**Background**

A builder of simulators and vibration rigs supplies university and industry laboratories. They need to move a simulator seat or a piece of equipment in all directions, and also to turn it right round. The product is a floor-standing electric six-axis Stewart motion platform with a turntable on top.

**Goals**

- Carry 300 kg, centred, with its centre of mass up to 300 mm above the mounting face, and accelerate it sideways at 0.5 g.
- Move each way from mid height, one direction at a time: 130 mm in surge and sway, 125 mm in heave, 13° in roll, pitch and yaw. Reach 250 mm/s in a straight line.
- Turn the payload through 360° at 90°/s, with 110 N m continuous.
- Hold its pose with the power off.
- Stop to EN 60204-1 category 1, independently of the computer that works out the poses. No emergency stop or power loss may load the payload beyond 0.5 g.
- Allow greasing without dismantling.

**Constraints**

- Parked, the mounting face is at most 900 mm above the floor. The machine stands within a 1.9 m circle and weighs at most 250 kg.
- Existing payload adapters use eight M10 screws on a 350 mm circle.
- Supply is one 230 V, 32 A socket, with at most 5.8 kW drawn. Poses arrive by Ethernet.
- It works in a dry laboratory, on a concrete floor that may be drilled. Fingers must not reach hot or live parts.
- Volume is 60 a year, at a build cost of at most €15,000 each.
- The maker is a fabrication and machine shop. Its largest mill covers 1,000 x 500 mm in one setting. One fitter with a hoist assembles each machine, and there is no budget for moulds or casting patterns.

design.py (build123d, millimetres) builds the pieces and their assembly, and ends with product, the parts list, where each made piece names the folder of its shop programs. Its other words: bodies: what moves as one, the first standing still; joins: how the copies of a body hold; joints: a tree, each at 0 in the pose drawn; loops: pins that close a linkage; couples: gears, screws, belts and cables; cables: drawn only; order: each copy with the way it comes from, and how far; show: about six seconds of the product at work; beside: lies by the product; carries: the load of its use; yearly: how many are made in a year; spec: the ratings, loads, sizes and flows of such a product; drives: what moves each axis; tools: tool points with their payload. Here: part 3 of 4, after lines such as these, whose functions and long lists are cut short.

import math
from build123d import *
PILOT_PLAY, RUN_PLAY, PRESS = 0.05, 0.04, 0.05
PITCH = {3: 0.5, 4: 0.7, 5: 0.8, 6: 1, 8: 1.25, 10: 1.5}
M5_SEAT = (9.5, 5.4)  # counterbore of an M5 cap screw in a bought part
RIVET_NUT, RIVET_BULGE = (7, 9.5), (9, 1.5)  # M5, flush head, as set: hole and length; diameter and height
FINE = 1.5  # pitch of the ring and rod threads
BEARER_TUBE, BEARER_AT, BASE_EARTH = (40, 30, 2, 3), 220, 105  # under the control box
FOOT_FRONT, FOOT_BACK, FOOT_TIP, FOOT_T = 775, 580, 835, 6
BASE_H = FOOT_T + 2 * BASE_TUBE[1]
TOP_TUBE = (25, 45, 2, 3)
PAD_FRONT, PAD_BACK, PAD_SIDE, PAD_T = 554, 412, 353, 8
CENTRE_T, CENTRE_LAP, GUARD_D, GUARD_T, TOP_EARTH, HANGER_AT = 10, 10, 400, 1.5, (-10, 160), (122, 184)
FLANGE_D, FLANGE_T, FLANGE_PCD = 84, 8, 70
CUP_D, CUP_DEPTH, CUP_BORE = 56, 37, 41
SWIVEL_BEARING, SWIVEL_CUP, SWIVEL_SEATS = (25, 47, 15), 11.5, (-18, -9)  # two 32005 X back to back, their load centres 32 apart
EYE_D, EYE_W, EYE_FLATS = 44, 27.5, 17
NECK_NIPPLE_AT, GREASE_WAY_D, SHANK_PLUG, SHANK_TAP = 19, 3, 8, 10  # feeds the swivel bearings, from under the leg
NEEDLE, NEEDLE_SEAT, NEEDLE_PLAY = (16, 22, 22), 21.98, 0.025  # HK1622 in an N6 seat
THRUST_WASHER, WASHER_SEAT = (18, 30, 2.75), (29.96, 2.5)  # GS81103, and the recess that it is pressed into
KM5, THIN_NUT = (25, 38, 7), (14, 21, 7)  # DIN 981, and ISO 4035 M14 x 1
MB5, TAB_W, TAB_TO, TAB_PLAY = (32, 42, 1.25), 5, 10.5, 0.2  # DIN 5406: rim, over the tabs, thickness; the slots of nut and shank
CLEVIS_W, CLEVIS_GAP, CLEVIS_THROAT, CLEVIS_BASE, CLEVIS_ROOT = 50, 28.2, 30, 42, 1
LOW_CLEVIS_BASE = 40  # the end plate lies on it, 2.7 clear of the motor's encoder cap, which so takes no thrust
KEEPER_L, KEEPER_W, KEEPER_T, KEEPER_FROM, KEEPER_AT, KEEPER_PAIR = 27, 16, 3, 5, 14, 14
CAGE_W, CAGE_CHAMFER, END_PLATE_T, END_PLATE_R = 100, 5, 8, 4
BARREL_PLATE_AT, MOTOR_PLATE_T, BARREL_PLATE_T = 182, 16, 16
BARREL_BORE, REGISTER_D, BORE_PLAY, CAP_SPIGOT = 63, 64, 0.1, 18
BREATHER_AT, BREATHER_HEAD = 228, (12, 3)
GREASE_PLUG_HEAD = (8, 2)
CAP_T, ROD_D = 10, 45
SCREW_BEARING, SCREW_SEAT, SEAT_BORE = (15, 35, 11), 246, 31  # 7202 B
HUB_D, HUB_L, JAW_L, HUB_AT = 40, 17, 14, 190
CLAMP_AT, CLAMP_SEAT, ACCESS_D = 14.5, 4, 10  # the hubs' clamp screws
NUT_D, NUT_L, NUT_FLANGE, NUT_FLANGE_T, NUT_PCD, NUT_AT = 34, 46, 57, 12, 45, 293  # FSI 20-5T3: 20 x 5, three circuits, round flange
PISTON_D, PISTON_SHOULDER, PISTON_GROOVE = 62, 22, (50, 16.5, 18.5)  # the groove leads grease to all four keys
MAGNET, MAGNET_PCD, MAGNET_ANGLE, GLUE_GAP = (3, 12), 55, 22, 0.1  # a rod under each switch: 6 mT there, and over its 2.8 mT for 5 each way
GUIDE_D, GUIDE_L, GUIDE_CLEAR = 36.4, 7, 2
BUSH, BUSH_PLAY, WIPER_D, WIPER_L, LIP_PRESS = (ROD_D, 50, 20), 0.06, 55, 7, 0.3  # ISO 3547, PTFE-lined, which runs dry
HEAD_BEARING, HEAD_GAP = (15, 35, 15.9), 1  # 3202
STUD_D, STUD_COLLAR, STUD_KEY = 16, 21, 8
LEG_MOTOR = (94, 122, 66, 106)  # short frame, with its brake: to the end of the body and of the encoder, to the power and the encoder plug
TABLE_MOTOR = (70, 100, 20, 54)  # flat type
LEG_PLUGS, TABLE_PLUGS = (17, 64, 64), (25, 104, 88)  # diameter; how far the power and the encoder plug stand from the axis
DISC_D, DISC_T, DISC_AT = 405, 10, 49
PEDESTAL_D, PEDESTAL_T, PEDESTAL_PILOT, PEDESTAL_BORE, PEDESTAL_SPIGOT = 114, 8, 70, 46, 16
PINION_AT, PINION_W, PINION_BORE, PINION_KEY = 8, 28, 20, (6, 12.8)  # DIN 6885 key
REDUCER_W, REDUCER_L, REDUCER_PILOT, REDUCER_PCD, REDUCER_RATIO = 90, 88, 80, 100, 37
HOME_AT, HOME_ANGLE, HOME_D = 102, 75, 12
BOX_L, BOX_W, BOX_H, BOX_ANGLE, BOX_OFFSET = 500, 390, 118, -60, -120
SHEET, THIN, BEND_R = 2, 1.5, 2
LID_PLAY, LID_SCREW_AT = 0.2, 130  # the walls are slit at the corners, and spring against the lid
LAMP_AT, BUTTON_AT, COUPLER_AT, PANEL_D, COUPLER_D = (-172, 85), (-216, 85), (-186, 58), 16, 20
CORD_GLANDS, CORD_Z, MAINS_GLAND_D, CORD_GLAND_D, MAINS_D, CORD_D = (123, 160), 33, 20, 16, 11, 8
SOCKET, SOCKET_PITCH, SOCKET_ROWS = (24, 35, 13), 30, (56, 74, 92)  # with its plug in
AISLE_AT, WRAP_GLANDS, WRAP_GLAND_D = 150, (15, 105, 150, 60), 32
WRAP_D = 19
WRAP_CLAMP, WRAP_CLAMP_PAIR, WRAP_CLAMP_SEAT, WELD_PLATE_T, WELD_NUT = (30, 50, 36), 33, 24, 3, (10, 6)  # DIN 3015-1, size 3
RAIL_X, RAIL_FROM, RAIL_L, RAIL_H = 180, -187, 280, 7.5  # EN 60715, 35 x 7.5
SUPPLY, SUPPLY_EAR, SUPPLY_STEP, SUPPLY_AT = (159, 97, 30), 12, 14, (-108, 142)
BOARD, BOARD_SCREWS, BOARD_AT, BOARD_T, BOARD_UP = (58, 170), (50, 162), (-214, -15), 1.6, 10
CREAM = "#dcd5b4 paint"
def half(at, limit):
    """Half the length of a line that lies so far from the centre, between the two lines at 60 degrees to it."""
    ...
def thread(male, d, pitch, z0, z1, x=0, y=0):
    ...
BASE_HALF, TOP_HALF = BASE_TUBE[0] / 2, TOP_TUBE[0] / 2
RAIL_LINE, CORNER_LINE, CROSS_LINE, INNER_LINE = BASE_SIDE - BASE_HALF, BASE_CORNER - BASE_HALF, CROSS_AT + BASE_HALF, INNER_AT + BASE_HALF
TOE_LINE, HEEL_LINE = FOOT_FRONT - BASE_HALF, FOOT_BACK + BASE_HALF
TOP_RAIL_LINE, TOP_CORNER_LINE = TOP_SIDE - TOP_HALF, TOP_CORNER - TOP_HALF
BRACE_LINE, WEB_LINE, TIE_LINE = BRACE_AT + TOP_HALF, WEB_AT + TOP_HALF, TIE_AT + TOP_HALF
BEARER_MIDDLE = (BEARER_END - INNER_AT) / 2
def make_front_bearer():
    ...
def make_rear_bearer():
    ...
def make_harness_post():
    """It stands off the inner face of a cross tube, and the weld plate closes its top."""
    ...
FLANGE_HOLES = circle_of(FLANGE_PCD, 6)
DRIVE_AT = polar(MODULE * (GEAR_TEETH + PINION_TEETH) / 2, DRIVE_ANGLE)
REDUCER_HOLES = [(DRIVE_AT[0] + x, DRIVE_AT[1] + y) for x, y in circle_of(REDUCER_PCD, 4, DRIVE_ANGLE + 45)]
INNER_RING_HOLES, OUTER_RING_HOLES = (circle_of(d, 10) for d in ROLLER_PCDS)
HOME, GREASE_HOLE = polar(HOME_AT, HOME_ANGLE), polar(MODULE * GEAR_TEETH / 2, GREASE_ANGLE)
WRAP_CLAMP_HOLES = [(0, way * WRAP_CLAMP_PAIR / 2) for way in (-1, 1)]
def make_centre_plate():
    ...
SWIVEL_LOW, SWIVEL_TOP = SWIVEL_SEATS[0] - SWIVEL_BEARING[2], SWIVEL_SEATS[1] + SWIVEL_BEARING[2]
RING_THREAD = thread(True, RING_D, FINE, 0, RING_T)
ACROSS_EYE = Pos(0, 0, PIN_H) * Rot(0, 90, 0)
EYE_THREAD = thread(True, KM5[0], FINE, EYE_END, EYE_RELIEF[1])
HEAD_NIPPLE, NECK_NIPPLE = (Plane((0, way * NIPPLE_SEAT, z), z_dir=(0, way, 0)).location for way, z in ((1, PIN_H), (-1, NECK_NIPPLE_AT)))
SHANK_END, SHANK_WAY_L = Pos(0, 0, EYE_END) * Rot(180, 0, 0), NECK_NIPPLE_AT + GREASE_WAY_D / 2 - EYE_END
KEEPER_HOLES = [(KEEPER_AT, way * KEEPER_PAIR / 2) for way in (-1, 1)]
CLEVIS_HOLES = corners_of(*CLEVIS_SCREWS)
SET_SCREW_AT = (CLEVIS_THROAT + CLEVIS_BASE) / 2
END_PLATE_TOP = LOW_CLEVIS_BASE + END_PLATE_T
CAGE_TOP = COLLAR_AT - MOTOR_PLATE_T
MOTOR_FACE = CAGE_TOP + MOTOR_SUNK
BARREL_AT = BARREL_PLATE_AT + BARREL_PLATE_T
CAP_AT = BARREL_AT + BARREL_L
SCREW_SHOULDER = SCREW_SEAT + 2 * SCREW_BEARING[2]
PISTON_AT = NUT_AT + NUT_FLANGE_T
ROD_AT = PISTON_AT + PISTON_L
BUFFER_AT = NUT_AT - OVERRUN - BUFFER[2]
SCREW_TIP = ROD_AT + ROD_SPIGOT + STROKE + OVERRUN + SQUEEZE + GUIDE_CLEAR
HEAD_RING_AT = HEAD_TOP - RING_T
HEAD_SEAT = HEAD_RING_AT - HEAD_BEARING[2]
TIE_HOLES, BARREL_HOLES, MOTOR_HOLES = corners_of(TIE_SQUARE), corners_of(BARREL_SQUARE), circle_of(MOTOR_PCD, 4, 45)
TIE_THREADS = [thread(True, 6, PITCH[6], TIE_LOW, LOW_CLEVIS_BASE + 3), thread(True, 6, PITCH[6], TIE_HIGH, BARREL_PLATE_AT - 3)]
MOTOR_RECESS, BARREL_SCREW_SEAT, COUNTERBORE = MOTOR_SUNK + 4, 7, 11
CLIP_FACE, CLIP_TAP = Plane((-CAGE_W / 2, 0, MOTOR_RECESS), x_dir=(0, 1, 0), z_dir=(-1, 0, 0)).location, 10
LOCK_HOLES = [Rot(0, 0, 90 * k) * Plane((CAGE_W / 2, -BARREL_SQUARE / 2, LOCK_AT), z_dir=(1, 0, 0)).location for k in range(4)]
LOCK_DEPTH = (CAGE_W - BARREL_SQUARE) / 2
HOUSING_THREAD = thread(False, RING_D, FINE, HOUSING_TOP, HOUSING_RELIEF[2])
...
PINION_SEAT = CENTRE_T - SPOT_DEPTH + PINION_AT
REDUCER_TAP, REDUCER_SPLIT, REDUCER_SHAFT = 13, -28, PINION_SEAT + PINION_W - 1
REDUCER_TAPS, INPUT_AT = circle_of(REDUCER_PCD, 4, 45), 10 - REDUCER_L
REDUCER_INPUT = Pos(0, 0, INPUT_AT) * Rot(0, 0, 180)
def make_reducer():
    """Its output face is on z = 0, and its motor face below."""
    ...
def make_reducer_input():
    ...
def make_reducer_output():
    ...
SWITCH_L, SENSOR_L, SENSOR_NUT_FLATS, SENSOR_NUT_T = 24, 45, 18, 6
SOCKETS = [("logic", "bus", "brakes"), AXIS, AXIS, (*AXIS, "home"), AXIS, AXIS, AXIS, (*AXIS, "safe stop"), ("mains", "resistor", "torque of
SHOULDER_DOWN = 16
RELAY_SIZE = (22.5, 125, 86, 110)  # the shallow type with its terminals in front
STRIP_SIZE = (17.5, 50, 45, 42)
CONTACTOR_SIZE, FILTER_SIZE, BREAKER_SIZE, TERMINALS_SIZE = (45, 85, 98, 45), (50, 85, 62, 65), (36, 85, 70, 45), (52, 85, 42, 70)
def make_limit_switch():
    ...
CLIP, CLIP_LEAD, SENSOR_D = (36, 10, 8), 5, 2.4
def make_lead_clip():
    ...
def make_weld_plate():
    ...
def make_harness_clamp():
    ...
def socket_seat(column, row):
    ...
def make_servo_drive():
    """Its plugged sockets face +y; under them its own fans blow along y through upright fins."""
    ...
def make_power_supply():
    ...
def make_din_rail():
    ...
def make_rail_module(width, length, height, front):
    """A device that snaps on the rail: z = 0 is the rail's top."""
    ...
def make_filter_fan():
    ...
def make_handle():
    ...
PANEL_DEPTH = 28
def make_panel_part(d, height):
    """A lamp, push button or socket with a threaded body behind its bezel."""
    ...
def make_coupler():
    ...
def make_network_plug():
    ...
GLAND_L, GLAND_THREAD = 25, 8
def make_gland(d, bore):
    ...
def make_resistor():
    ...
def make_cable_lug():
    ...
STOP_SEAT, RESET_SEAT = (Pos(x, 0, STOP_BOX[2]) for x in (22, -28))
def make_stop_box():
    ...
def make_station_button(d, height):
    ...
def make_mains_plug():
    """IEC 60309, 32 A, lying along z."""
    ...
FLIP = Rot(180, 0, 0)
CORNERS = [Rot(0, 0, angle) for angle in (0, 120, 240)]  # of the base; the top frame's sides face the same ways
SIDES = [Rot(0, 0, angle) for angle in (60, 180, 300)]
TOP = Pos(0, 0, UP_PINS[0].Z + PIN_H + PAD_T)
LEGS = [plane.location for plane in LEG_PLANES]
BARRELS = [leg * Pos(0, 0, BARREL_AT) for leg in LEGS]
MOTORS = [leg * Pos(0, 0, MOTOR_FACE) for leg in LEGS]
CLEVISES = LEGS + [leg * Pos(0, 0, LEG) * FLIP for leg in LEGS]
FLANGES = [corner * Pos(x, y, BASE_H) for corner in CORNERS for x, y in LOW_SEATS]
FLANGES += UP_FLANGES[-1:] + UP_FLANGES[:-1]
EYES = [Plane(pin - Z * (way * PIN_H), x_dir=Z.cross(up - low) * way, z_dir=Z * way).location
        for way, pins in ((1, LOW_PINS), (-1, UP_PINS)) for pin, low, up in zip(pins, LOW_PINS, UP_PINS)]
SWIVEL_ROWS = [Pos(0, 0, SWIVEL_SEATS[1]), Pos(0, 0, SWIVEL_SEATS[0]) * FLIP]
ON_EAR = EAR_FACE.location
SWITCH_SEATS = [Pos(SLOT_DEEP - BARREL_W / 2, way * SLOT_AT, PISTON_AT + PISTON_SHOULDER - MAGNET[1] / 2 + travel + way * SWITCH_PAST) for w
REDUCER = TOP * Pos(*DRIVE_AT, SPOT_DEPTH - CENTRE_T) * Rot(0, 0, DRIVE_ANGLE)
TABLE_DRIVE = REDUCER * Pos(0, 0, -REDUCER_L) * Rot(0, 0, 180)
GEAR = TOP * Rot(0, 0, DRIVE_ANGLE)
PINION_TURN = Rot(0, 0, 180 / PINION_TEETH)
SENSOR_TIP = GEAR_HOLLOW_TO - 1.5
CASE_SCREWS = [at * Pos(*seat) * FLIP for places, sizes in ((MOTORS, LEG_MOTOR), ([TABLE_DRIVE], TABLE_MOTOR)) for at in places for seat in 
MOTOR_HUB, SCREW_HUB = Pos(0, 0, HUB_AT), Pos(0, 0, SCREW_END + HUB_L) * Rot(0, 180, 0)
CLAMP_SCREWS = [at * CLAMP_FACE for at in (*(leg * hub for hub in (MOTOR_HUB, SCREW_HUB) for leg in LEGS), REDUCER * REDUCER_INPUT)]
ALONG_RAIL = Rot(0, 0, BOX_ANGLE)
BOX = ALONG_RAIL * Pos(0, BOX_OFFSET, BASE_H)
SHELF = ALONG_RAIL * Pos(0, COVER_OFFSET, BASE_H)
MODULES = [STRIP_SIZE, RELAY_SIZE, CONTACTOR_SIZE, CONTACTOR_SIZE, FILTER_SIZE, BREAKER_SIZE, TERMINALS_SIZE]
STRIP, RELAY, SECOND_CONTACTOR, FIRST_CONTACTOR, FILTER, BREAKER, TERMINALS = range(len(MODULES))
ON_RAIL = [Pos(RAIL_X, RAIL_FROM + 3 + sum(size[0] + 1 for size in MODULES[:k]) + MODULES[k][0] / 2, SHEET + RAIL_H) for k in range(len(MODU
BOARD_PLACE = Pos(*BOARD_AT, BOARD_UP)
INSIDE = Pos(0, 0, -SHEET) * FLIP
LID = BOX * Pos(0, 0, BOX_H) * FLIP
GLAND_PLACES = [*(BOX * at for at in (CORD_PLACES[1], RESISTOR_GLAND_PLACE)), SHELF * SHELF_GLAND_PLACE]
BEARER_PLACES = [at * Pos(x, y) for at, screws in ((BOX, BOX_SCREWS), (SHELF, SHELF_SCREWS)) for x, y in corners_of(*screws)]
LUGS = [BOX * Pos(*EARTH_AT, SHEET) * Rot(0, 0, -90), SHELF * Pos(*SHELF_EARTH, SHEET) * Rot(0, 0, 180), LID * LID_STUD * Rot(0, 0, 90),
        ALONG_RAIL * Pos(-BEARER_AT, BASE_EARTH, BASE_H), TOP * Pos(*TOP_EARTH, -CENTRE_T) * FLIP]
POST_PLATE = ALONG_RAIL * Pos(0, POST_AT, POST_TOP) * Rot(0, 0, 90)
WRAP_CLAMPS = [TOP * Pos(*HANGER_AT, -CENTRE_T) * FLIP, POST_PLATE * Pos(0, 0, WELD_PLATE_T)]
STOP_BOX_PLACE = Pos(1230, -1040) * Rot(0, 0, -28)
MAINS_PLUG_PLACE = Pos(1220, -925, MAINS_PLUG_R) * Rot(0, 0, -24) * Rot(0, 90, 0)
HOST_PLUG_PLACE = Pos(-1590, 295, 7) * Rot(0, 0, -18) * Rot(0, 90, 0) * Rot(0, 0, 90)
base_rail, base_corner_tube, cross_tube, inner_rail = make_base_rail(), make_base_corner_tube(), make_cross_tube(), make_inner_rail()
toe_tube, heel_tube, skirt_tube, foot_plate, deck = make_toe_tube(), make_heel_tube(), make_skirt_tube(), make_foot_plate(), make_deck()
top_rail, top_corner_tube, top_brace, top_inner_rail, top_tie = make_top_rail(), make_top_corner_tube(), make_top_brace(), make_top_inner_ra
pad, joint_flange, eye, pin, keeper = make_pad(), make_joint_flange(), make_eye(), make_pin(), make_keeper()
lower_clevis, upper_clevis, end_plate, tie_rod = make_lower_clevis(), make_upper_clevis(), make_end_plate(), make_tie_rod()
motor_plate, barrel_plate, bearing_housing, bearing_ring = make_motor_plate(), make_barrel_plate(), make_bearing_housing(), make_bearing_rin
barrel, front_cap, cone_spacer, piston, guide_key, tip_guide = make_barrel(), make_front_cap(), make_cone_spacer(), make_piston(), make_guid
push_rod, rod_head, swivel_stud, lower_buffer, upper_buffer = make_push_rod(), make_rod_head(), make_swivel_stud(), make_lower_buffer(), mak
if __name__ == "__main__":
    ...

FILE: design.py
    swivel_inner, swivel_outer = make_bearing_cone(), make_bearing_cup()
    screw_inner, screw_outer = make_inner_ring(*SCREW_BEARING, 1), make_outer_ring(*SCREW_BEARING, 1)
    head_inner, head_outer = make_inner_ring(*HEAD_BEARING, 2), make_outer_ring(*HEAD_BEARING, 2)
    needle_bearing, bush = make_sleeve(NEEDLE[0] + NEEDLE_PLAY, *NEEDLE[1:]), make_sleeve(BUSH[0] + BUSH_PLAY, BUSH[1] + PRESS, BUSH[2])  # as pressed in
    thrust_washer, nipple, km5, thin_nut = make_sleeve(*THRUST_WASHER, 0.3), make_grease_nipple(), make_locknut(*KM5), make_nut(*THIN_NUT)
    lock_washer, hub_cap, shank_plug = make_lock_washer(), make_hub_cap(), make_set_screw(SHANK_PLUG, 8)
    breather, grease_plug = make_port_plug(*BREATHER_HEAD), make_port_plug(*GREASE_PLUG_HEAD)
    leg_motor, rotor, motor_hub, screw_hub, spider = make_leg_motor(), make_rotor(LEG_MOTOR[0]), make_motor_hub(), make_screw_hub(), make_spider()
    ball_screw, ball_nut, guide_band, wiper, limit_switch = make_ball_screw(), make_ball_nut(), make_guide_band(), make_wiper(), make_limit_switch()
    magnet, dowel, shaft_key = make_sleeve(0, *MAGNET, 0), make_sleeve(0, DOWEL_D, 16, 0.6), make_shaft_key()
    standoff, rail_stud, lead_clip = washer(3, STANDOFF_D, BOARD_UP), make_sleeve(0, 4, 8, 0.2), make_lead_clip()
    earth_stud, earth_nut, cable_lug = make_sleeve(0, 5, 16), make_nut(5, 8, 4.7, 1.5), make_cable_lug()
    clinch_m3, clinch_m4, rivet_nut = make_clinch_nut(3), make_clinch_nut(4), make_rivet_nut()
    m3x6, m4x8, m4x16, m6x16, m6x20, m6x25, m6x30 = (make_cap_screw(*size) for size in ((3, 6), (4, 8), (4, 16), (6, 16), (6, 20), (6, 25), (6, 30)))
    m5x10, m5x12, m5x16, m5x25, m5x35 = (make_cap_screw(5, length) for length in (10, 12, 16, 25, 35))

    button_m3x6, sunk_m6x16, sunk_m8x20, set_m4x20, set_m5x16 = make_button_screw(3, 6), make_countersunk_screw(6, 16), make_countersunk_screw(8, 20), make_set_screw(4, 20), make_set_screw(5, 16)
    tie_nut, nut_m4, nut_m16, nut_m20, nut_m32 = make_nut(6, 10, 5.2, 1.8), make_nut(4, 7, 3.2), make_nut(16, 20, 4), make_nut(20, 24, 4), make_nut(WRAP_GLAND_D, 36, 5)
    contactor, filter_fan, handle, weld_plate, harness_clamp = make_rail_module(*CONTACTOR_SIZE), make_filter_fan(), make_handle(), make_weld_plate(), make_harness_clamp()
    cord_gland, wrap_gland, network_plug = make_gland(CORD_GLAND_D, CORD_D), make_gland(WRAP_GLAND_D, WRAP_D), make_network_plug()
    upper_tier, lower_tier, top_tier = Pos(0, 0, BASE_H - BASE_HALF), Pos(0, 0, FOOT_T + BASE_HALF), TOP * Pos(0, 0, TOP_TUBE[1] / 2)
    skirt_at = (half(RAIL_LINE, TOE_LINE) + half(RAIL_LINE, HEEL_LINE)) / 2
    assembly = Compound(children=[
        *[upper_tier * side * Pos(0, -RAIL_LINE) * base_rail for side in SIDES],  # Base rail
        *[upper_tier * corner * Pos(0, -CORNER_LINE) * base_corner_tube for corner in CORNERS],  # Base corner tube
        *[upper_tier * corner * Pos(0, -CROSS_LINE) * cross_tube for corner in CORNERS],  # Cross tube
        *[upper_tier * side * Pos(0, -INNER_LINE) * inner_rail for side in SIDES],  # Inner rail
        *[lower_tier * corner * Pos(0, -TOE_LINE) * toe_tube for corner in CORNERS],  # Toe tube
        *[lower_tier * corner * Pos(0, -HEEL_LINE) * heel_tube for corner in CORNERS],  # Heel tube
        *[lower_tier * corner * turn * Pos(-skirt_at, -RAIL_LINE) * skirt_tube for corner in CORNERS for turn in (Rot(0, 0, 60), Rot(0, 0, -60) * Rot(0, 180, 0))],  # Skirt tube
        *[corner * foot_plate for corner in CORNERS],  # Foot plate
        *[corner * Pos(0, 0, BASE_H) * deck for corner in CORNERS],  # Deck
        ALONG_RAIL * Pos(BEARER_AT, BEARER_MIDDLE, BASE_H - BEARER_TUBE[1] / 2) * Rot(0, 0, 90) * make_front_bearer(),  # Front bearer-1
        ALONG_RAIL * Pos(-BEARER_AT, BEARER_MIDDLE, BASE_H - BEARER_TUBE[1] / 2) * Rot(0, 0, 90) * make_rear_bearer(),  # Rear bearer-1
        ALONG_RAIL * make_harness_post(),  # Harness post-1
        *[top_tier * side * Pos(0, -TOP_RAIL_LINE) * top_rail for side in CORNERS],  # Top rail
        *[top_tier * corner * Pos(0, -TOP_CORNER_LINE) * top_corner_tube for corner in SIDES],  # Top corner tube
        *[top_tier * corner * Pos(0, -BRACE_LINE) * top_brace for corner in SIDES],  # Top brace
        *[top_tier * side * Pos(0, -WEB_LINE) * top_inner_rail for side in CORNERS],  # Top inner rail
        *[top_tier * corner * Pos(0, -TIE_LINE) * top_tie for corner in SIDES],  # Top tie
        *[TOP * corner * Pos(0, 0, -PAD_T) * Rot(0, 180, 0) * pad for corner in SIDES],  # Pad
        TOP * make_centre_plate(),  # Centre plate-1
        TOP * make_gear_guard(),  # Gear guard-1

        *[at * joint_flange for at in FLANGES],  # Joint flange
        *[at * Pos(x, y, FLANGE_T) * m6x16 for at in FLANGES for x, y in FLANGE_HOLES],  # Flange screw
        *[at * row * swivel_outer for at in FLANGES for row in SWIVEL_ROWS],  # Swivel bearing outer
        *[at * row * swivel_inner for at in FLANGES for row in SWIVEL_ROWS],  # Swivel bearing inner
        *[at * eye for at in EYES],  # Eye
        *[at * Pos(0, 0, SWIVEL_SEATS[0]) * cone_spacer for at in EYES],  # Cone spacer
        *[at * Pos(0, 0, SWIVEL_LOW) * FLIP * lock_washer for at in EYES],  # Lock washer
        *[at * Pos(0, 0, SWIVEL_LOW - MB5[2]) * FLIP * km5 for at in EYES],  # Eye locknut
        *[at * SHANK_END * shank_plug for at in EYES],  # Shank plug
        *[at * Pos(0, 0, -CUP_DEPTH) * FLIP * hub_cap for at in FLANGES],  # Hub cap
        *[at * ACROSS_EYE * Pos(0, 0, -NEEDLE[2] / 2) * needle_bearing for at in EYES],  # Needle bearing
        *[at * ACROSS_EYE * turn * Pos(0, 0, EYE_W / 2 - WASHER_SEAT[1]) * thrust_washer for at in EYES for turn in (Pos(), FLIP)],  # Thrust washer
        *[at * seat * nipple for at in EYES for seat in (HEAD_NIPPLE, NECK_NIPPLE)],  # Grease nipple
        *[at * ON_EAR * Pos(0, 0, -CLEVIS_W / 2) * pin for at in CLEVISES],  # Pin
        *[at * ON_EAR * keeper for at in CLEVISES],  # Keeper
        *[at * ON_EAR * Pos(x, y, KEEPER_T) * m4x8 for at in CLEVISES for x, y in KEEPER_HOLES],  # Keeper screw

        *[leg * lower_clevis for leg in LEGS],  # Lower clevis
        *[leg * Pos(0, 0, LOW_CLEVIS_BASE) * end_plate for leg in LEGS],  # End plate
        *[leg * Pos(x, y, END_PLATE_TOP) * sunk_m6x16 for leg in LEGS for x, y in CLEVIS_HOLES],  # Clevis screw
        *[leg * Pos(x, y) * tie_rod for leg in LEGS for x, y in TIE_HOLES],  # Tie rod
        *[leg * Pos(x, y, LOW_CLEVIS_BASE) * FLIP * tie_nut for leg in LEGS for x, y in TIE_HOLES],  # Tie rod nut
        *[leg * Pos(0, 0, MOTOR_FACE) * leg_motor for leg in LEGS],  # Leg motor
        *[leg * Pos(0, 0, MOTOR_FACE) * rotor for leg in LEGS],  # Leg rotor
        *[at * Pos(x, y, -MOTOR_FLANGE_T) * FLIP * m6x16 for at in (*MOTORS, TABLE_DRIVE) for x, y in MOTOR_HOLES],  # Motor screw
        *[at * m3x6 for at in CASE_SCREWS],  # Motor case screw
        *[leg * Pos(0, 0, CAGE_TOP) * motor_plate for leg in LEGS],  # Motor plate
        *[leg * Pos(0, 0, BARREL_PLATE_AT) * barrel_plate for leg in LEGS],  # Barrel plate
        *[leg * Pos(x, y, BARREL_PLATE_AT + BARREL_SCREW_SEAT) * FLIP * m6x20 for leg in LEGS for x, y in BARREL_HOLES],  # Barrel screw
        *[leg * Pos(0, 0, BARREL_PLATE_AT) * hole * Pos(0, 0, 20 + 3 - LOCK_DEPTH) * set_m4x20 for leg in LEGS for hole in LOCK_HOLES],  # Lock screw
        *[leg * MOTOR_HUB * motor_hub for leg in LEGS],  # Motor hub
        *[leg * Pos(0, 0, HUB_AT + HUB_L + SPIDER_GAP) * spider for leg in LEGS],  # Spider
        *[leg * SCREW_HUB * screw_hub for leg in LEGS],  # Screw hub
        *[at * m5x12 for at in CLAMP_SCREWS],  # Clamp screw
        *[leg * SHAFT_KEY_SEAT.location * shaft_key for leg in LEGS],  # Shaft key
        *[leg * bearing_housing for leg in LEGS],  # Bearing housing
        *[leg * Pos(0, 0, SCREW_SEAT + k * SCREW_BEARING[2]) * screw_outer for leg in LEGS for k in (0, 1)],  # Screw bearing outer
        *[leg * Pos(0, 0, SCREW_SEAT + k * SCREW_BEARING[2]) * screw_inner for leg in LEGS for k in (0, 1)],  # Screw bearing inner
        *[leg * Pos(0, 0, z) * bearing_ring for z in (SCREW_SHOULDER, HEAD_RING_AT) for leg in LEGS],  # Bearing ring
        *[leg * Pos(0, 0, z) * FLIP * thin_nut for z in (SCREW_SEAT, HEAD_SEAT) for leg in LEGS],  # Locknut
        *[leg * Pos(0, 0, BUFFER_AT) * lower_buffer for leg in LEGS],  # Lower buffer
        *[leg * ball_screw for leg in LEGS],  # Ball screw
        *[leg * Pos(0, 0, NUT_AT) * ball_nut for leg in LEGS],  # Ball nut
        *[leg * Pos(x, y, NUT_AT + M5_SEAT[1]) * FLIP * m5x16 for leg in LEGS for x, y in NUT_HOLES],  # Piston screw
        *[leg * Pos(0, 0, PISTON_AT) * piston for leg in LEGS],  # Piston
        *[leg * Pos(0, 0, PISTON_AT) * guide_band for leg in LEGS],  # Guide band
        *[leg * Pos(0, 0, PISTON_AT) * seat.location * guide_key for leg in LEGS for seat in KEY_SEATS],  # Guide key
        *[leg * Pos(0, 0, PISTON_AT - MAGNET[1]) * hole * magnet for leg in LEGS for hole in MAGNET_HOLES],  # Magnet
        *[leg * Pos(0, 0, SCREW_TIP) * tip_guide for leg in LEGS],  # Tip guide
        *[leg * Pos(0, 0, SCREW_TIP + GUIDE_L) * m5x12 for leg in LEGS],  # Tip screw
        *[leg * Pos(0, 0, ROD_AT) * push_rod for leg in LEGS],  # Push rod
        *[leg * Pos(0, 0, PISTON_AT + PISTON_SHOULDER) * upper_buffer for leg in LEGS],  # Upper buffer
        *[at * barrel for at in BARRELS],  # Barrel
        *[at * BREATHER_PORT * breather for at in BARRELS],  # Breather
        *[at * GREASE_PORT * grease_plug for at in BARRELS],  # Grease plug
        *[leg * Pos(0, 0, CAGE_TOP) * CLIP_FACE * lead_clip for leg in LEGS],  # Lead clip
        *[leg * Pos(0, 0, CAGE_TOP) * CLIP_FACE * Pos(0, 0, CLIP[2]) * m4x16 for leg in LEGS],  # Clip screw
        *[leg * seat * limit_switch for leg in LEGS for seat in SWITCH_SEATS],  # Limit switch
        *[leg * Pos(0, 0, CAP_AT) * front_cap for leg in LEGS],  # Front cap
        *[leg * Pos(0, 0, CAP_AT - CAP_SPIGOT) * bush for leg in LEGS],  # Bush
        *[leg * Pos(0, 0, CAP_AT + CAP_T - WIPER_L) * wiper for leg in LEGS],  # Wiper
        *[leg * Pos(x, y, CAP_AT + CAP_T - CAP_SCREW_SEAT) * m6x16 for leg in LEGS for x, y in BARREL_HOLES],  # Cap screw
        *[leg * rod_head for leg in LEGS],  # Rod head
        *[leg * Pos(0, 0, HEAD_SEAT) * head_outer for leg in LEGS],  # Head bearing outer
        *[leg * Pos(0, 0, HEAD_SEAT) * head_inner for leg in LEGS],  # Head bearing inner
        *[leg * swivel_stud for leg in LEGS],  # Swivel stud
        *[at * upper_clevis for at in CLEVISES[6:]],  # Upper clevis
        *[at * Pos(0, -STUD_D / 2 - 16, SET_SCREW_AT) * Rot(90, 0, 0) * set_m5x16 for at in CLEVISES[6:]],  # Clevis set screw

        TOP * make_pedestal(),  # Pedestal-1
        TOP * GREASE_INLET * nipple,  # Pedestal nipple-1
        TOP * Pos(0, 0, PEDESTAL_T) * make_roller_inner_ring(),  # Roller bearing inner-1
        GEAR * Pos(0, 0, PEDESTAL_T) * make_roller_outer_ring(),  # Roller bearing outer-1
        *[TOP * Pos(x, y, ROLLER_TOP - M5_SEAT[1]) * m5x35 for x, y in INNER_RING_HOLES],  # Pedestal screw
        GEAR * make_ring_gear(),  # Ring gear-1
        *[GEAR * Pos(x, y, PEDESTAL_T + M5_SEAT[1]) * FLIP * m5x25 for x, y in OUTER_RING_HOLES],  # Gear screw
        *[GEAR * Pos(x, y, DISC_AT - DOWEL_IN) * dowel for x, y in DOWEL_HOLES],  # Dowel
        GEAR * Pos(0, 0, DISC_AT) * make_disc(),  # Disc-1
        *[GEAR * Pos(x, y, DISC_AT + DISC_T) * sunk_m8x20 for x, y in DISC_HOLES],  # Disc screw
        REDUCER * make_reducer(),  # Reducer-1
        REDUCER * PINION_TURN * make_reducer_output(),  # Reducer output-1
        REDUCER * REDUCER_INPUT * make_reducer_input(),  # Reducer input-1
        *[TOP * Pos(x, y) * m6x20 for x, y in REDUCER_HOLES],  # Reducer screw
        REDUCER * PINION_TURN * Pos(0, 0, PINION_SEAT) * make_pinion(),  # Pinion-1
        TOP * Pos(*DRIVE_AT, PINION_AT + PINION_W) * make_pinion_washer(),  # Pinion washer-1
        TOP * Pos(*DRIVE_AT, PINION_AT + PINION_W + PINION_WASHER[2]) * m6x16,  # Pinion screw-1
        TABLE_DRIVE * make_turntable_motor(),  # Turntable motor-1
        TABLE_DRIVE * make_rotor(TABLE_MOTOR[0]),  # Turntable rotor-1
        TOP * Pos(*HOME, SENSOR_TIP) * FLIP * make_sleeve(0, HOME_D, SENSOR_L),  # Home sensor-1
        *[TOP * Pos(*HOME, z) * FLIP * make_nut(HOME_D, SENSOR_NUT_FLATS, SENSOR_NUT_T) for z in (-CENTRE_T, SENSOR_NUT_T)],  # Sensor nut

        BOX * make_box_tray(),  # Box tray-1
        *[BOX * at * INSIDE * clinch_m3 for at in LID_SCREW_PLACES + PLATE_SCREW_PLACES],  # Wall nut
        *[BOX * Pos(x, y) * FLIP * clinch_m4 for x, y in FLOOR_NUTS],  # Floor nut
        LID * make_box_lid(),  # Box lid-1
        *[BOX * at * Pos(0, 0, THIN + LID_PLAY) * button_m3x6 for at in LID_SCREW_PLACES],  # Lid screw
        BOX * HATCH_PLACE * make_hatch(),  # Hatch-1
        BOX * RATING_PLACE * make_rating_plate(),  # Rating plate-1
        *[BOX * at * Pos(0, 0, THIN) * button_m3x6 for at in PLATE_SCREW_PLACES],  # Plate screw
        *[at * rivet_nut for at in (*BEARER_PLACES, LUGS[3])],  # Rivet nut
        *[at * Pos(0, 0, SHEET) * m5x12 for at in BEARER_PLACES],  # Bearer screw
        *[BOX * at * filter_fan for at in FAN_PLACES],  # Filter fan
        *[BOX * at * handle for at in HANDLE_PLACES],  # Handle
        BOX * LAMP_PLACE * make_panel_part(PANEL_D, 12),  # Lamp-1
        BOX * BUTTON_PLACE * make_panel_part(PANEL_D, 18),  # Start button-1
        BOX * COUPLER_PLACE * make_coupler(),  # Network coupler-1
        BOX * COUPLER_PLACE * Pos(0, 0, -4) * network_plug,  # Network plug-1
        HOST_PLUG_PLACE * network_plug,  # Network plug-2
        BOX * CORD_PLACES[0] * make_gland(MAINS_GLAND_D, MAINS_D),  # Mains gland-1
        BOX * CORD_PLACES[0] * INSIDE * nut_m20,  # Mains gland nut-1
        *[at * cord_gland for at in GLAND_PLACES],  # Cord gland
        *[BOX * at * wrap_gland for at in WRAP_PLACES],  # Harness gland
        *[at * INSIDE * nut_m16 for at in (BOX * LAMP_PLACE, BOX * BUTTON_PLACE, *GLAND_PLACES)],  # Panel nut
        BOX * COUPLER_PLACE * INSIDE * nut_m20,  # Coupler nut-1
        *[BOX * at * INSIDE * nut_m32 for at in WRAP_PLACES],  # Harness gland nut
        BOX * DRIVE_PLACE * make_servo_drive(),  # Servo drive-1
        *[BOX * DRIVE_PLACE * Pos(x, y, 3) * m4x8 for x, y in DRIVE_HOLES],  # Drive screw
        BOX * SUPPLY_PLACE * make_power_supply(),  # Power supply-1
        *[BOX * SUPPLY_PLACE * Pos(x, y, 1.5) * m4x8 for x, y in SUPPLY_HOLES],  # Supply screw
        BOX * Pos(RAIL_X, RAIL_FROM, SHEET) * make_din_rail(),  # DIN rail-1
        *[BOX * Pos(x, y) * rail_stud for x, y in RAIL_HOLES],  # Rail stud
        *[BOX * Pos(x, y, SHEET + 1) * nut_m4 for x, y in RAIL_HOLES],  # Rail nut
        BOX * ON_RAIL[BREAKER] * make_rail_module(*BREAKER_SIZE),  # Breaker-1
        BOX * ON_RAIL[FILTER] * make_rail_module(*FILTER_SIZE),  # Mains filter-1
        *[BOX * ON_RAIL[k] * contactor for k in (FIRST_CONTACTOR, SECOND_CONTACTOR)],  # Contactor
        BOX * ON_RAIL[RELAY] * make_rail_module(*RELAY_SIZE),  # Safety relay-1
        BOX * ON_RAIL[STRIP] * make_rail_module(*STRIP_SIZE),  # Limit terminal-1
        BOX * ON_RAIL[TERMINALS] * make_rail_module(*TERMINALS_SIZE),  # Terminal block-1
        *[BOX * Pos(x, y) * standoff for x, y in STANDOFF_HOLES],  # Standoff
        BOX * BOARD_PLACE * make_controller_board(),  # Controller board-1
        *[BOX * Pos(x, y, BOARD_UP + BOARD_T) * m3x6 for x, y in STANDOFF_HOLES],  # Board screw
        *[at * Pos(0, 0, -SHEET) * earth_stud for at in LUGS[:2]],  # Earth stud
        LUGS[2] * Pos(0, 0, -THIN) * earth_stud,  # Lid stud-1
        *[at * cable_lug for at in LUGS],  # Earth lug
        *[at * Pos(0, 0, 1) * earth_nut for at in LUGS[:3]],  # Earth nut
        LUGS[3] * Pos(0, 0, 1) * m5x12,  # Base earth screw-1
        LUGS[4] * Pos(0, 0, 1) * m5x10,  # Top earth screw-1
        POST_PLATE * weld_plate,  # Weld plate-1
        *[at * harness_clamp for at in WRAP_CLAMPS],  # Harness clamp
        *[WRAP_CLAMPS[0] * Pos(x, y, WRAP_CLAMP_SEAT) * m6x30 for x, y in WRAP_CLAMP_HOLES],  # Hanger screw
        *[WRAP_CLAMPS[1] * Pos(x, y, WRAP_CLAMP_SEAT) * m6x25 for x, y in WRAP_CLAMP_HOLES],  # Harness screw
        SHELF * make_resistor_shelf(),  # Resistor shelf-1
        *[SHELF * Pos(x, y) * FLIP * clinch_m4 for x, y in COVER_HOLES + RESISTOR_HOLES],  # Shelf nut
        SHELF * Pos(0, 0, SHEET) * make_resistor(),  # Braking resistor-1
        *[SHELF * Pos(x, y, SHEET + 2) * m4x8 for x, y in RESISTOR_HOLES],  # Resistor screw
        SHELF * Pos(0, 0, SHEET) * make_resistor_cover(),  # Resistor cover-1
        *[SHELF * Pos(x, y, SHEET + THIN) * m4x8 for x, y in COVER_HOLES],  # Cover screw
        STOP_BOX_PLACE * make_stop_box(),  # Stop box-1
        STOP_BOX_PLACE * STOP_SEAT * make_station_button(40, 26),  # Stop button-1
        STOP_BOX_PLACE * RESET_SEAT * make_station_button(24, 12),  # Reset button-1
        MAINS_PLUG_PLACE * make_mains_plug(),  # Mains plug-1
    ])


# ---------------------------------------------------------------- the product

def made(names, material, finish, **more):
    return {name: {"folder": name.lower().replace(" ", "_"), "material": material, "finish": finish, **more} for name in names.split(", ")}


def bought(names, what, finish=None, grams=None, **more):
    return {name: {"bought": what, **({"finish": finish} if finish else {}), **({"grams": grams} if grams else {}), **more} for name in names.split(", ")}


def taps(d, holes, z0, z1):
    return [thread(False, d, PITCH[d], z0, z1, x, y) for x, y in holes]


def bearing(name, what, grams):
    return {**bought(f"{name} inner", what, "steel", 0.3 * grams, material="steel"), **bought(f"{name} outer", what, "steel", 0.7 * grams, material="steel")}


def case_taps(sizes):
    return [thread(False, 3, PITCH[3], z, z + CASE_TAP, x, y) for x, y, z in case_screws(sizes[0])]


def panel_thread(d, length=PANEL_DEPTH):
    return [thread(True, d, FINE, 0, -length)]


BLACK, SERVO = "black paint", "AC servo motor 230 V 750 W 2.39 N m 3000 rpm, 80 mm flange, short frame, with 24 V 3.2 N m brake, 17-bit multi-turn encoder and screw-locked plugs with cable clamps"
TABLE_SERVO = "AC servo motor 230 V 400 W 1.27 N m 3000 rpm, 80 mm flange, flat type, with 24 V 1.3 N m brake, 17-bit multi-turn encoder and screw-locked plugs with cable clamps"
BALL_SCREW = "ball screw 20 x 5 with flanged nut and machined ends"
REDUCER_NAME = "cycloidal gearbox 90 mm, 37:1, 78 N m, with crossed roller output bearing and motor adapter"
CLAMP_THREAD = [{"male": False, "d": 5, "pitch": PITCH[5], "from": [-CLAMP_AT, -1, HUB_L / 2], "to": [-CLAMP_AT, -13, HUB_L / 2]}]
PORT_THREAD = [thread(True, 5, PITCH[5], 0, -PORT_WALL)]
STOP_STATION = "emergency stop station 24 V, two channels, with reset button"

PIECES = {
    **made("Base rail, Base corner tube, Cross tube, Inner rail, Toe tube, Heel tube, Skirt tube, Foot plate, Deck, Front bearer, Rear bearer, Harness post", "mild steel S235", CREAM),
    **made("Top rail, Top corner tube, Top brace, Top inner rail, Top tie, Pad", "mild steel S235", CREAM),
    **made("Centre plate", "structural steel S355", CREAM),
    **made("End plate, Keeper", "mild steel S235", CREAM),
    **made("Joint flange", "steel C45", CREAM),
    **made("Eye", "alloy steel 42CrMo4", CREAM, threads=[EYE_THREAD]),
    **made("Lower clevis", "steel C45", CREAM),
    **made("Upper clevis", "steel C45", CREAM, threads=[thread(False, STUD_D, FINE, CLEVIS_BASE, CLEVIS_THROAT)]),
    **made("Pin", "case-hardening steel 16MnCr5", CREAM),  # only its ends are painted
    **made("Tie rod", "stainless steel 303", "stainless steel", threads=TIE_THREADS),
    **made("Motor plate", "aluminium 6061-T6", BLACK),
    **made("Barrel plate", "aluminium 6061-T6", BLACK, threads=taps(6, TIE_HOLES, 0, BARREL_PLATE_T)),
    **made("Front cap", "aluminium 6061-T6", BLACK),
    **made("Bearing housing", "aluminium 6061-T6", "aluminium", threads=[HOUSING_THREAD]),
    **made("Bearing ring", "steel C45", "blackened steel", threads=[RING_THREAD]),
    **made("Barrel", "aluminium 6063-T6", "aluminium"),
    **made("Piston", "aluminium 6061-T6", "aluminium", threads=[PISTON_THREAD]),
    **made("Guide band, Guide key, Tip guide", "acetal (POM)", "white plastic"),
    **made("Cone spacer", "steel C45", "steel"),
    **made("Push rod", "steel C45", "chrome", threads=ROD_THREADS),
    **made("Rod head", "steel C45", "chrome", threads=HEAD_THREADS),
    **made("Swivel stud", "alloy steel 42CrMo4", "blackened steel", threads=STUD_THREADS),
    **made("Lower buffer, Upper buffer", "TPU", "orange plastic"),
    **made("Pedestal", "aluminium 6061-T6", "aluminium"),
    **made("Ring gear", "alloy steel 42CrMo4", "blackened steel"),
    **made("Pinion", "case-hardening steel 16MnCr5", "blackened steel"),
    **made("Pinion washer", "mild steel S235", "zinc steel"),
    **made("Disc", "aluminium 6061-T6", CREAM),
    **made("Gear guard, Box tray, Box lid, Hatch, Resistor shelf, Resistor cover", "steel DC01", CREAM),
    **made("Rating plate", "aluminium 5052-H32", BLACK),
    **made("Controller board", "FR4", "green plastic"),
    **bought("Flange screw", "ISO4762 M6x16", CREAM),
    **bought("Motor screw, Cap screw, Pinion screw", "ISO4762 M6x16", "zinc steel"),
    **bought("Barrel screw, Reducer screw", "ISO4762 M6x20"),
    **bought("Harness screw", "ISO4762 M6x25"),
    **bought("Hanger screw", "ISO4762 M6x30"),
    **bought("Top earth screw", "ISO4762 M5x10"),
    **bought("Clip screw", "ISO4762 M4x16"),
    **bought("Tip screw, Clamp screw, Bearer screw, Base earth screw", "ISO4762 M5x12"),
    **bought("Piston screw", "ISO4762 M5x16"),
    **bought("Gear screw", "ISO4762 M5x25"),
    **bought("Pedestal screw", "ISO4762 M5x35"),
    **bought("Keeper screw", "ISO4762 M4x8", CREAM),
    **bought("Drive screw, Supply screw, Resistor screw, Cover screw", "ISO4762 M4x8"),
    **bought("Board screw", "ISO4762 M3x6"),
    **bought("Motor case screw", "ISO4762 M3x6", "zinc steel"),
    **bought("Lid screw", "ISO7380 M3x6", CREAM),
    **bought("Plate screw", "ISO7380 M3x6"),
    **bought("Clevis screw", "ISO10642 M6x16"),
    **bought("Disc screw", "ISO10642 M8x20", CREAM),
    **bought("Lock screw", "ISO4026 M4x20", "zinc steel"),
    **bought("Clevis set screw", "ISO4026 M5x16"),
    **bought("Shank plug", "ISO4026 M8x8"),
    **bought("Tie rod nut", "ISO7040 M6", CREAM),
    **bought("Earth nut", "ISO7040 M5"),
    **bought("Sensor nut", "ISO4035 M12x1"),
    **bought("Dowel", "ISO2338 6x16"),
    **bought("Standoff", "STANDOFF M3x10"),
    **bought("Earth stud", "STUD M5x16"),
    **bought("Lid stud", "STUD M5x16", CREAM),
    **bought("Wall nut", "CLINCH M3"),
    **bought("Floor nut, Shelf nut", "CLINCH M4"),
    **bought("Rivet nut", "knurled flush rivet nut M5", "zinc steel", 1.5, material="steel", set=True, threads=taps(5, [(0, 0)], -RIVET_SLEEVE, -RIVET_NUT[1])),
    **bought("Rail stud", "STUD M4x8"),
    **bought("Rail nut", "ISO4032 M4"),
    **bought("Magnet", "rod magnet 3 x 12, NdFeB N35H, axially poled", "steel", 0.6, material="NdFeB"),
    **bought("Eye locknut", "DIN 981 locknut M25x1.5", "steel", 28, material="steel", threads=[thread(False, KM5[0], FINE, 0, KM5[2])]),
    **bought("Lock washer", "tab washer DIN 5406 MB5", "steel", 6, material="steel"),
    **bought("Hub cap", "pressed steel grease cap for a 47 mm bearing bore", CREAM, 24, material="steel"),
    **bought("Bush", "wrapped plain bearing bush ISO 3547, 45 x 50 x 20, steel-backed, PTFE-lined, self-lubricating", "steel", 55, material="steel"),
    **bought("Locknut", "ISO4035 M14x1"),  # a deep socket, 28.6 across, reaches it in the 31 bore
    **bearing("Swivel bearing", "tapered roller bearing 32005 X, 25 x 47 x 15, greased, with seal ring", 113),  # C0 32 kN; a parked leg at 8 kN puts 13 kN on the nearer one
    **bearing("Screw bearing", "angular contact ball bearing 7202 B-2RS, 15 x 35 x 11", 45),
    **bearing("Head bearing", "double-row angular contact ball bearing 3202-2RS, 15 x 35 x 15.9", 70),
    **bought("Roller bearing inner", "crossed roller bearing RU124G, 80 x 165 x 22, sealed", "steel", 1000, material="steel"),
    **bought("Roller bearing outer", "crossed roller bearing RU124G, 80 x 165 x 22, sealed", "steel", 1600, material="steel"),
    **bought("Needle bearing", "drawn cup needle bearing HK1622 with grease hole, 16 x 22 x 22", "steel", 24, material="steel"),
    **bought("Thrust washer", "hardened thrust washer GS81103, 18 x 30 x 2.75", "blackened steel", 9, material="steel"),
    **bought("Grease nipple, Pedestal nipple", "flush grease nipple DIN 3405 A M6", CREAM, 2, material="steel", threads=[thread(True, 6, 1, 0, -4)]),
    **bought("Breather", "flat sintered breather plug M5", "steel", 2, material="stainless steel", threads=PORT_THREAD),
    **bought("Grease plug", "collar plug M5 with hexagon socket", "steel", 1, material="stainless steel", threads=PORT_THREAD),
    **bought("Lead clip", "screw-on cable clamp for two 2.4 mm leads", "black plastic", 3, material="PA6"),
    **bought("Harness clamp", "two-shell cable clamp DIN 3015-1 for 19 mm", "black plastic", 22, material="PP"),
    **bought("Weld plate", "weld plate DIN 3015-1 with two M6 nuts", CREAM, 38, material="steel", threads=taps(6, WRAP_CLAMP_HOLES, WELD_PLATE_T + WELD_NUT[1], 0)),
    **bought("Wiper", "rod wiper 45 x 55 x 7, polyurethane in a steel case", "black rubber", 12, material="TPU"),
    **bought("Leg motor", SERVO, BLACK, 2200, material="aluminium", threads=case_taps(LEG_MOTOR)),
    **bought("Leg rotor", SERVO, "steel", 700, material="steel"),
    **bought("Turntable motor", TABLE_SERVO, BLACK, 1650, material="aluminium", threads=case_taps(TABLE_MOTOR)),
    **bought("Turntable rotor", TABLE_SERVO, "steel", 450, material="steel"),
    **bought("Motor hub", "jaw coupling clamping hub 40 mm, keyed bore 19", "aluminium", 55, material="aluminium", threads=CLAMP_THREAD),
    **bought("Screw hub", "jaw coupling clamping hub 40 mm, keyed bore 10", "aluminium", 65, material="aluminium", threads=CLAMP_THREAD),
    **bought("Shaft key", "parallel key DIN 6885 A 3 x 3 x 14", "steel", 1, material="steel"),
    **bought("Spider", "jaw coupling spider 40 mm, 98 Shore A, 17 N m", "red plastic", 10, material="TPU"),
    **bought("Ball screw", BALL_SCREW, "steel", 860, material="steel", threads=[thread(True, THIN_NUT[0], 1, SCREW_THREAD_FROM, SCREW_SEAT + 1), *taps(5, [(0, 0)], SCREW_TIP + GUIDE_SOCKET - 0.5, SCREW_TIP + GUIDE_SOCKET - 0.5 - TIP_TAP)]),
    **bought("Ball nut", BALL_SCREW, "steel", 310, material="steel"),
    **bought("Reducer", REDUCER_NAME, BLACK, 2300, material="aluminium", threads=taps(6, REDUCER_TAPS, 0, -REDUCER_TAP) + taps(6, MOTOR_HOLES, -REDUCER_L, REDUCER_TAP - REDUCER_L)),
    **bought("Reducer output", REDUCER_NAME, "steel", 470, material="steel", threads=taps(6, [(0, 0)], REDUCER_SHAFT, REDUCER_SHAFT - 16)),
    **bought("Reducer input", REDUCER_NAME, "steel", 160, material="steel", threads=CLAMP_THREAD),
    **bought("Limit switch", "magnetic cylinder switch 24 V, reed, normally closed, with clamp screw, for a 4 mm C-slot", "dark grey plastic", 1, material="PA6"),
    **bought("Home sensor", "inductive sensor M12 24 V", "steel", 30, material="brass", threads=[thread(True, HOME_D, 1, 0, SENSOR_L)]),
    **bought("Servo drive", "seven-axis servo drive 230 V 32 A with power factor correction, 750 W, 5 A rated and 15 A peak an axis, one DC link with brake chopper,"
             " CAN, two-channel safe torque off, safe stop 1, programmable safety monitor of positions and speeds, brake outputs, fans and plugs", "dark grey plastic", 5500, material="aluminium"),
    **bought("Power supply", "enclosed power supply 230 V to 24 V 150 W with earth terminal", "aluminium", 480, material="aluminium"),
    **bought("DIN rail", "top-hat rail EN 60715 35 x 7.5, 280 long", "zinc steel", 93, material="steel"),
    **bought("Breaker", "circuit breaker 230 V C32, two poles", "white plastic", 220, material="PA6"),
    **bought("Mains filter", "rail-mounted mains filter 230 V 32 A with earth terminal", "light grey plastic", 350, material="PA6"),
    **bought("Contactor", "contactor 230 V 40 A with mirror contact, coil 24 V", "white plastic", 480, material="PA6"),
    **bought("Safety relay", "configurable safety relay 24 V: two-channel stop input, overtravel input, monitored reset, one instant contact and three 6 A contacts delayed 1 s", "yellow plastic", 190, material="PA6"),
    **bought("Limit terminal", "rail distribution block 24 V, 13 ways of two push-in clamps", "grey plastic", 40, material="PA6"),
    **bought("Terminal block", "rail terminal block 230 V 32 A, 8 ways of four clamps, one fused", "grey plastic", 160, material="PA6"),
    **bought("Filter fan", "snap-in filter fan 24 V 3 W, 90 x 90", "#c9cbd0 plastic", 130, material="ABS"),
    **bought("Handle", "screw-on recessed handle 92 x 40", "#dcd5b4 plastic", 18, material="ABS"),
    **bought("Lamp", "panel lamp 24 V 0.5 W, 16 mm", "white plastic", 12, material="PC", threads=panel_thread(PANEL_D)),
    **bought("Start button", "push button 24 V 2 A, 16 mm", "orange plastic", 14, material="PC", threads=panel_thread(PANEL_D)),
    **bought("Network coupler", "RJ45 panel coupler M20", "steel", 25, material="zinc", threads=panel_thread(COUPLER_D)),
    **bought("Network plug", "RJ45 plug with boot", "#1c46c8 plastic", 4, material="PC"),
    **bought("Mains gland", "cable gland M20 for 7 to 13 mm", "black plastic", 12, material="PA6", threads=panel_thread(MAINS_GLAND_D, GLAND_THREAD)),
    **bought("Cord gland", "cable gland M16 for 5 to 10 mm", "black plastic", 8, material="PA6", threads=panel_thread(CORD_GLAND_D, GLAND_THREAD)),
    **bought("Harness gland", "split cable gland M32 for plugged leads, clamping 15 to 21 mm", "black plastic", 28, material="PA6", threads=panel_thread(WRAP_GLAND_D, GLAND_THREAD)),
    **bought("Panel nut", "panel nut M16x1.5", "black plastic", 1, material="PA6", threads=[thread(False, 16, FINE, 0, 4)]),
    **bought("Coupler nut, Mains gland nut", "panel nut M20x1.5", "black plastic", 2, material="PA6", threads=[thread(False, 20, FINE, 0, 4)]),
    **bought("Harness gland nut", "panel nut M32x1.5", "black plastic", 4, material="PA6", threads=[thread(False, WRAP_GLAND_D, FINE, 0, 5)]),
    **bought("Earth lug", "ring terminal M5 for 2.5 to 4 mm2", "steel", 2, material="copper"),
    **bought("Braking resistor", "aluminium-housed braking resistor 40 ohm 800 W with thermal cut-out", "aluminium", 2100, material="aluminium"),
    **bought("Stop box", STOP_STATION, "yellow plastic", 160, material="PC"),
    **bought("Stop button", STOP_STATION, "red plastic", 40, material="PC"),
    **bought("Reset button", STOP_STATION, "blue plastic", 25, material="PC"),
    **bought("Mains plug", "mains plug IEC 60309 230 V 32 A", "blue plastic", 200, material="PA6"),
}


# Electrics
# 230 V, 32 A; within 5.8 kW and 26 A with every axis at its rating: mains plug, 3 x 4 mm2 cord, terminal block, breaker, filter, two contactors
#   in series, drive; single 4 mm2 cores. The drive holds its intake to 32 A. From the filter, by a 4 A fuse terminal, to the 24 V supply.
# DC link, 380 V: inside the drive, common to all seven axes. Its chopper dumps into the resistor.
# 24 V, 6.5 A, 5 A drawn: a lead each from the supply to the drive's logic (1 A), to the safety relay (3.5 A) and to the controller
#   board (0.5 A), whose 1 A fuse feeds the fans, the lamp and the start button.
# Safety relay, stop input: the stop button's two channels, the first in series with the resistor's thermal cut-out. Stop category 1:
#   its instant contact has the drive ramp all axes to rest, the legs in 0.1 s, within the payload's 0.5 g, and the turntable at 110 N m in 0.5 s.
#   After 1 s its delayed contacts open: two each feed one contactor's coil and one safe-torque-off input; the third feeds the brakes
#   (2.8 A), which so close at rest. None of these passes the controller board, which only reads the relay's state.
# Safety relay, overtravel input: the twelve limit switches, in series on the limit terminal. It opens all contacts at once, whatever
#   drive and controller do. While the reset button is held the chain is bridged, and the leg can be jogged back at creep speed.
# Only a failed monitor, a failed ramp, a broken limit switch lead or a loss of mains closes the brakes at speed. The turntable's then gives 250 N m at the teeth and 48 at the reducer.
# The drive's safety monitor reads the encoders itself, and opens the stop input on overspeed, on a leg that lags or runs ahead by 5 mm,
#   on a leg less than 0.08 s from its limit switch at its present speed, and on the lean limit, below. It acts in every mode, jogging too; if an axis then doesn't slow, it cuts torque and brakes at once.
# Reset: the button on the stop station, outside the platform's reach, in series with both contactors' mirror contacts. It starts no motion.
#   The start button on the box only wakes the controller, while the drives are still off.
# Each motor: a power lead (phases 0.75 mm2, 5 A rated, 15 A peak; earth; brake 0.4 A) and an encoder lead to its column of the drive.
# Each limit switch: a lead to the limit terminal. The turntable's home sensor: a lead to that axis's column.
# Resistor: one lead of five cores. In the box the dump circuit and earth go to the drive, and the cut-out's pair to the safety relay.
# Earth: from the terminal block to the filter, the 24 V supply, the drive, the tray, the lid and both frames; each leg by its motor's earth core and bare flange.
# Host computer: Ethernet by the coupler and a patch lead to the controller board; CAN from there to the drive.

def point(place, x=0, y=0, z=0):
    return (place * Pos(x, y, z)).position


def on(body, *points):
    return [(body, Vector(p)) for p in points]


def route(corners, most=150):
    """A cable's points and directions along straight runs between (body, corner), joined by the widest bends that fit."""
    at = [p for _, p in corners]
    runs = [b - a for a, b in zip(at, at[1:])]
    ways = [run.normalized() for run in runs]
    turns = [0, *(math.tan(math.radians(a.get_angle(b)) / 2) for a, b in zip(ways, ways[1:])), 0]
    fits = [run.length / max(a + b, 1e-9) for run, a, b in zip(runs, turns, turns[1:])]
    through = [(corners[0][0], at[0], ways[0])]
    for k in range(1, len(runs)):
        back = min(most, fits[k - 1], fits[k]) * turns[k]
        through += [(corners[k][0], at[k] - ways[k - 1] * back, ways[k - 1]), (corners[k][0], at[k] + ways[k] * back, ways[k])]
    through.append((corners[-1][0], at[-1], ways[-1]))
    return [p for p, after in zip(through, through[1:]) if (p[1] - after[1]).length > 0.5] + through[-1:]


def cable(d, through, finish="black rubber"):
    return {"d": d, "finish": finish, "through": [[body, [round(v, 1) for v in at], [round(v, 3) for v in way]] for body, at, way in through]}


def in_box(*points):
    return on("base", *[point(BOX, *p) for p in points])


def socket(column, name, x=0, out=0):
    """The back of a plug on the drive, in the box's coordinates."""
    return tuple(point(DRIVE_PLACE * socket_seat(column, SOCKETS[column].index(name)), x, SOCKET[1] + out))


def harness(gland, *corners):
    """From the legs, along the floor and up to a gland under the box."""
    mouth = point(BOX * WRAP_PLACES[gland], z=GLAND_L + 1)
    return route([*corners, *on("base", (mouth.X, mouth.Y, WRAP_D / 2 + 1), mouth)])


def by_harness(start, trunk, join, inside):
    """Into a harness at one of its points, and out of its gland into the box."""
    body, at, way = trunk[join]
    return route([*start, (body, at - way * 25), (body, at)]) + trunk[join + 1:] + route([trunk[-1][:2], *in_box(*inside)], 26)[1:]


def lead(d, start, trunk, join, gland, column, name):
    """From a plug or sensor to a socket of the drive."""
    end = socket(column, name)
    return cable(d, by_harness(start, trunk, join, [(WRAP_GLANDS[gland], AISLE_AT, end[2]), (end[0], AISLE_AT, end[2]), end]))


def plug_end(body, motor, sizes, plugs, k, out=28):
    return on(body, *[point(motor, -plugs[1 + k] - more, 0, -sizes[2 + k]) for more in (0, out)])


def through_clamp(body, k, *along):
    return on(body, *[point(WRAP_CLAMPS[k], x, 0, WRAP_CLAMP[2] / 2) for x in along])


def by_post(*points):
    return on("base", *[point(ALONG_RAIL, *p) for p in points])


def front(module, x, y=0):
    return tuple(point(ON_RAIL[module], x, y, MODULES[module][2]))


def to_strip(gland, n):
    """Up from a gland, and between the drive and the rail to the n-th way of the limit terminal."""
    x, y, z = front(STRIP, 7 * (n // 2) - 17.5, 5 * (n % 2) - 5)
    lane, height = LIMIT_LANE + 3 * (n % 4), OVERHEAD - 3 * (n // 4)
    return [(WRAP_GLANDS[gland], AISLE_AT, height), (lane, AISLE_AT - 40, height), (lane, y, height), (x, y, height), (x, y, z)]


POWER_D, ENCODER_D, SIGNAL_D, CORE_D, EARTH_D, SMALL_D, EARTH = 8, 6, 5, 4.2, 3.5, 3, "green plastic"
OVERHEAD, LIMIT_LANE = BOX_H - THIN - 5, 124  # between the drive and the lid; between the drive and the rail
# A corner's harness starts on one leg and hangs in a free bight to the floor; the other leg's leads reach it by a service loop.
# The top frame's hangs free between the centre plate and the post, 710 long where the furthest pose asks 685, and stays 40 over the resistor's cover.
HARNESSES = [
    harness(0, *on("barrel 5", *[point(MOTORS[4], -x, 0, -LEG_MOTOR[2]) for x in (LEG_PLUGS[1] + 4, 108)]), *on("base", (-508, 205, 182), (-494, 60, 137), (-380, 130, 112), (-290, 105, 11))),
    harness(1, *on("barrel 2", (56, -522, 165), (62, -520, 86)), *on("base", (-62, -515, 86), (-62, -370, 11), (-70, -90, 11))),
    harness(2, *on("barrel 3", (450, 260, 216), (412, 360, 120)), *on("base", (455, 25, 122), (345, -115, 128), (235, -205, 112), (150, -205, 11))),
    harness(3, *through_clamp("top", 0, -20, 16, 85), *on("top", (230, 175, 570)), *by_post((108, 264, 291), (52, 376, 298)),
            *through_clamp("base", 1, -74, -16, 16, 74), *by_post((0, 524, 300), (-8, 492, 200), (-36, 468, 110), (-36, 468, 11), (-36, 380, 11), (60, 170, 11))),
]
LEG_WIRING = [(1, 5, 5), (1, 0, 4), (2, 0, 7), (2, 3, 6), (0, 3, 2), (0, 5, 1)]  # harness, where the leads join it, column of the drive
SERVICE_LOOPS = {1: [(-110, -410, 190), (-75, -520, 125)], 4: [(350, 310, 215), (345, 215, 140)], 6: [(-478, 235, 135), (-505, 150, 135)]}
TABLE_COLUMN = 3
CABLES = [cable(WRAP_D, trunk, "grey plastic") for trunk in HARNESSES]
for k, (gland, join, column) in enumerate(LEG_WIRING):
    body, trunk, loop = f"barrel {k + 1}", HARNESSES[gland], on("base", *SERVICE_LOOPS.get(k + 1, []))
    CABLES += [lead(d, plug_end(body, MOTORS[k], LEG_MOTOR, LEG_PLUGS, n) + loop, trunk, join, gland, column, name) for n, (d, name) in enumerate(((POWER_D, "motor"), (ENCODER_D, "encoder")))]
    for n, seat in enumerate(SWITCH_SEATS, 2 * k):
        x, y, top = seat.position
        down_the_slot = [(x, y, top - SWITCH_L / 2), (x, y, BARREL_AT + 24), *[(-CAGE_W / 2 - CLIP_LEAD, y, z) for z in (BARREL_AT + 4, CAGE_TOP - 30)], (-90, y, CAGE_TOP - 50)]
        CABLES.append(cable(SENSOR_D, by_harness(on(body, *[point(LEGS[k], *p) for p in down_the_slot]) + loop, trunk, join, to_strip(gland, n))))
BEHIND_MOTOR = on("top", point(TOP, 190, 230, -110), point(TOP, 55, 205, -100))
CABLES += [
    lead(POWER_D, plug_end("top", TABLE_DRIVE, TABLE_MOTOR, TABLE_PLUGS, 0) + BEHIND_MOTOR, HARNESSES[3], 0, 3, TABLE_COLUMN, "motor"),
    lead(ENCODER_D, plug_end("top", TABLE_DRIVE, TABLE_MOTOR, TABLE_PLUGS, 1) + BEHIND_MOTOR, HARNESSES[3], 0, 3, TABLE_COLUMN, "encoder"),
    lead(SMALL_D, on("top", *[point(TOP, *HOME, z) for z in (SENSOR_TIP - SENSOR_L, -45)]), HARNESSES[3], 0, 3, TABLE_COLUMN, "home"),
]

LIVE, NEUTRAL, RED = "brown plastic", "blue plastic", "red plastic"


def wire(d, *points, finish="black rubber", most=25):
    return cable(d, route(in_box(*points), most), finish)


def over(a, b, z=OVERHEAD):
    return [a, (*a[:2], z), (*b[:2], z), b]


def shoulder(module, side, y=0):
    return tuple(point(ON_RAIL[module], side * (MODULES[module][1] / 2 - 5), y, MODULES[module][2] - SHOULDER_DOWN))


def main_terminal(module, side, pole):
    """In a module's end, and just outside it; pole is -1 for live and 1 for neutral."""
    return [tuple(point(ON_RAIL[module], side * (MODULES[module][1] / 2 + out), 9 * pole, 18 + 3 * pole)) for out in (0, 15)]


def board_plug(name, y=0):
    return tuple(point(BOARD_PLACE, BOARD_PLUGS[name][0], BOARD_PLUGS[name][1] + y, BOARD_T))


def from_above(source, column, name, x=0):
    """Over the drive and down behind one of its plugs."""
    end = socket(column, name, x)
    return [*over(source, socket(column, name, x + math.copysign(25, source[0] - end[0]), 20))[:3], socket(column, name, x, 20), end]


def supply_terminal(y):
    return tuple(point(SUPPLY_PLACE, (SUPPLY_STEP - SUPPLY[0]) / 2, y, SUPPLY[2] - SUPPLY_STEP))


def behind(place, more=0):
    return tuple(point(place, z=-PANEL_DEPTH - more))


def from_lug(body, lug):
    return on(body, *[point(LUGS[lug], x, 0, 2.5) for x in (16, 34)])


def earth_terminal(x, y=22):
    return front(TERMINALS, x, y)


def to_earth(x):
    return over((WRAP_GLANDS[3], AISLE_AT, 0), earth_terminal(x))[1:]
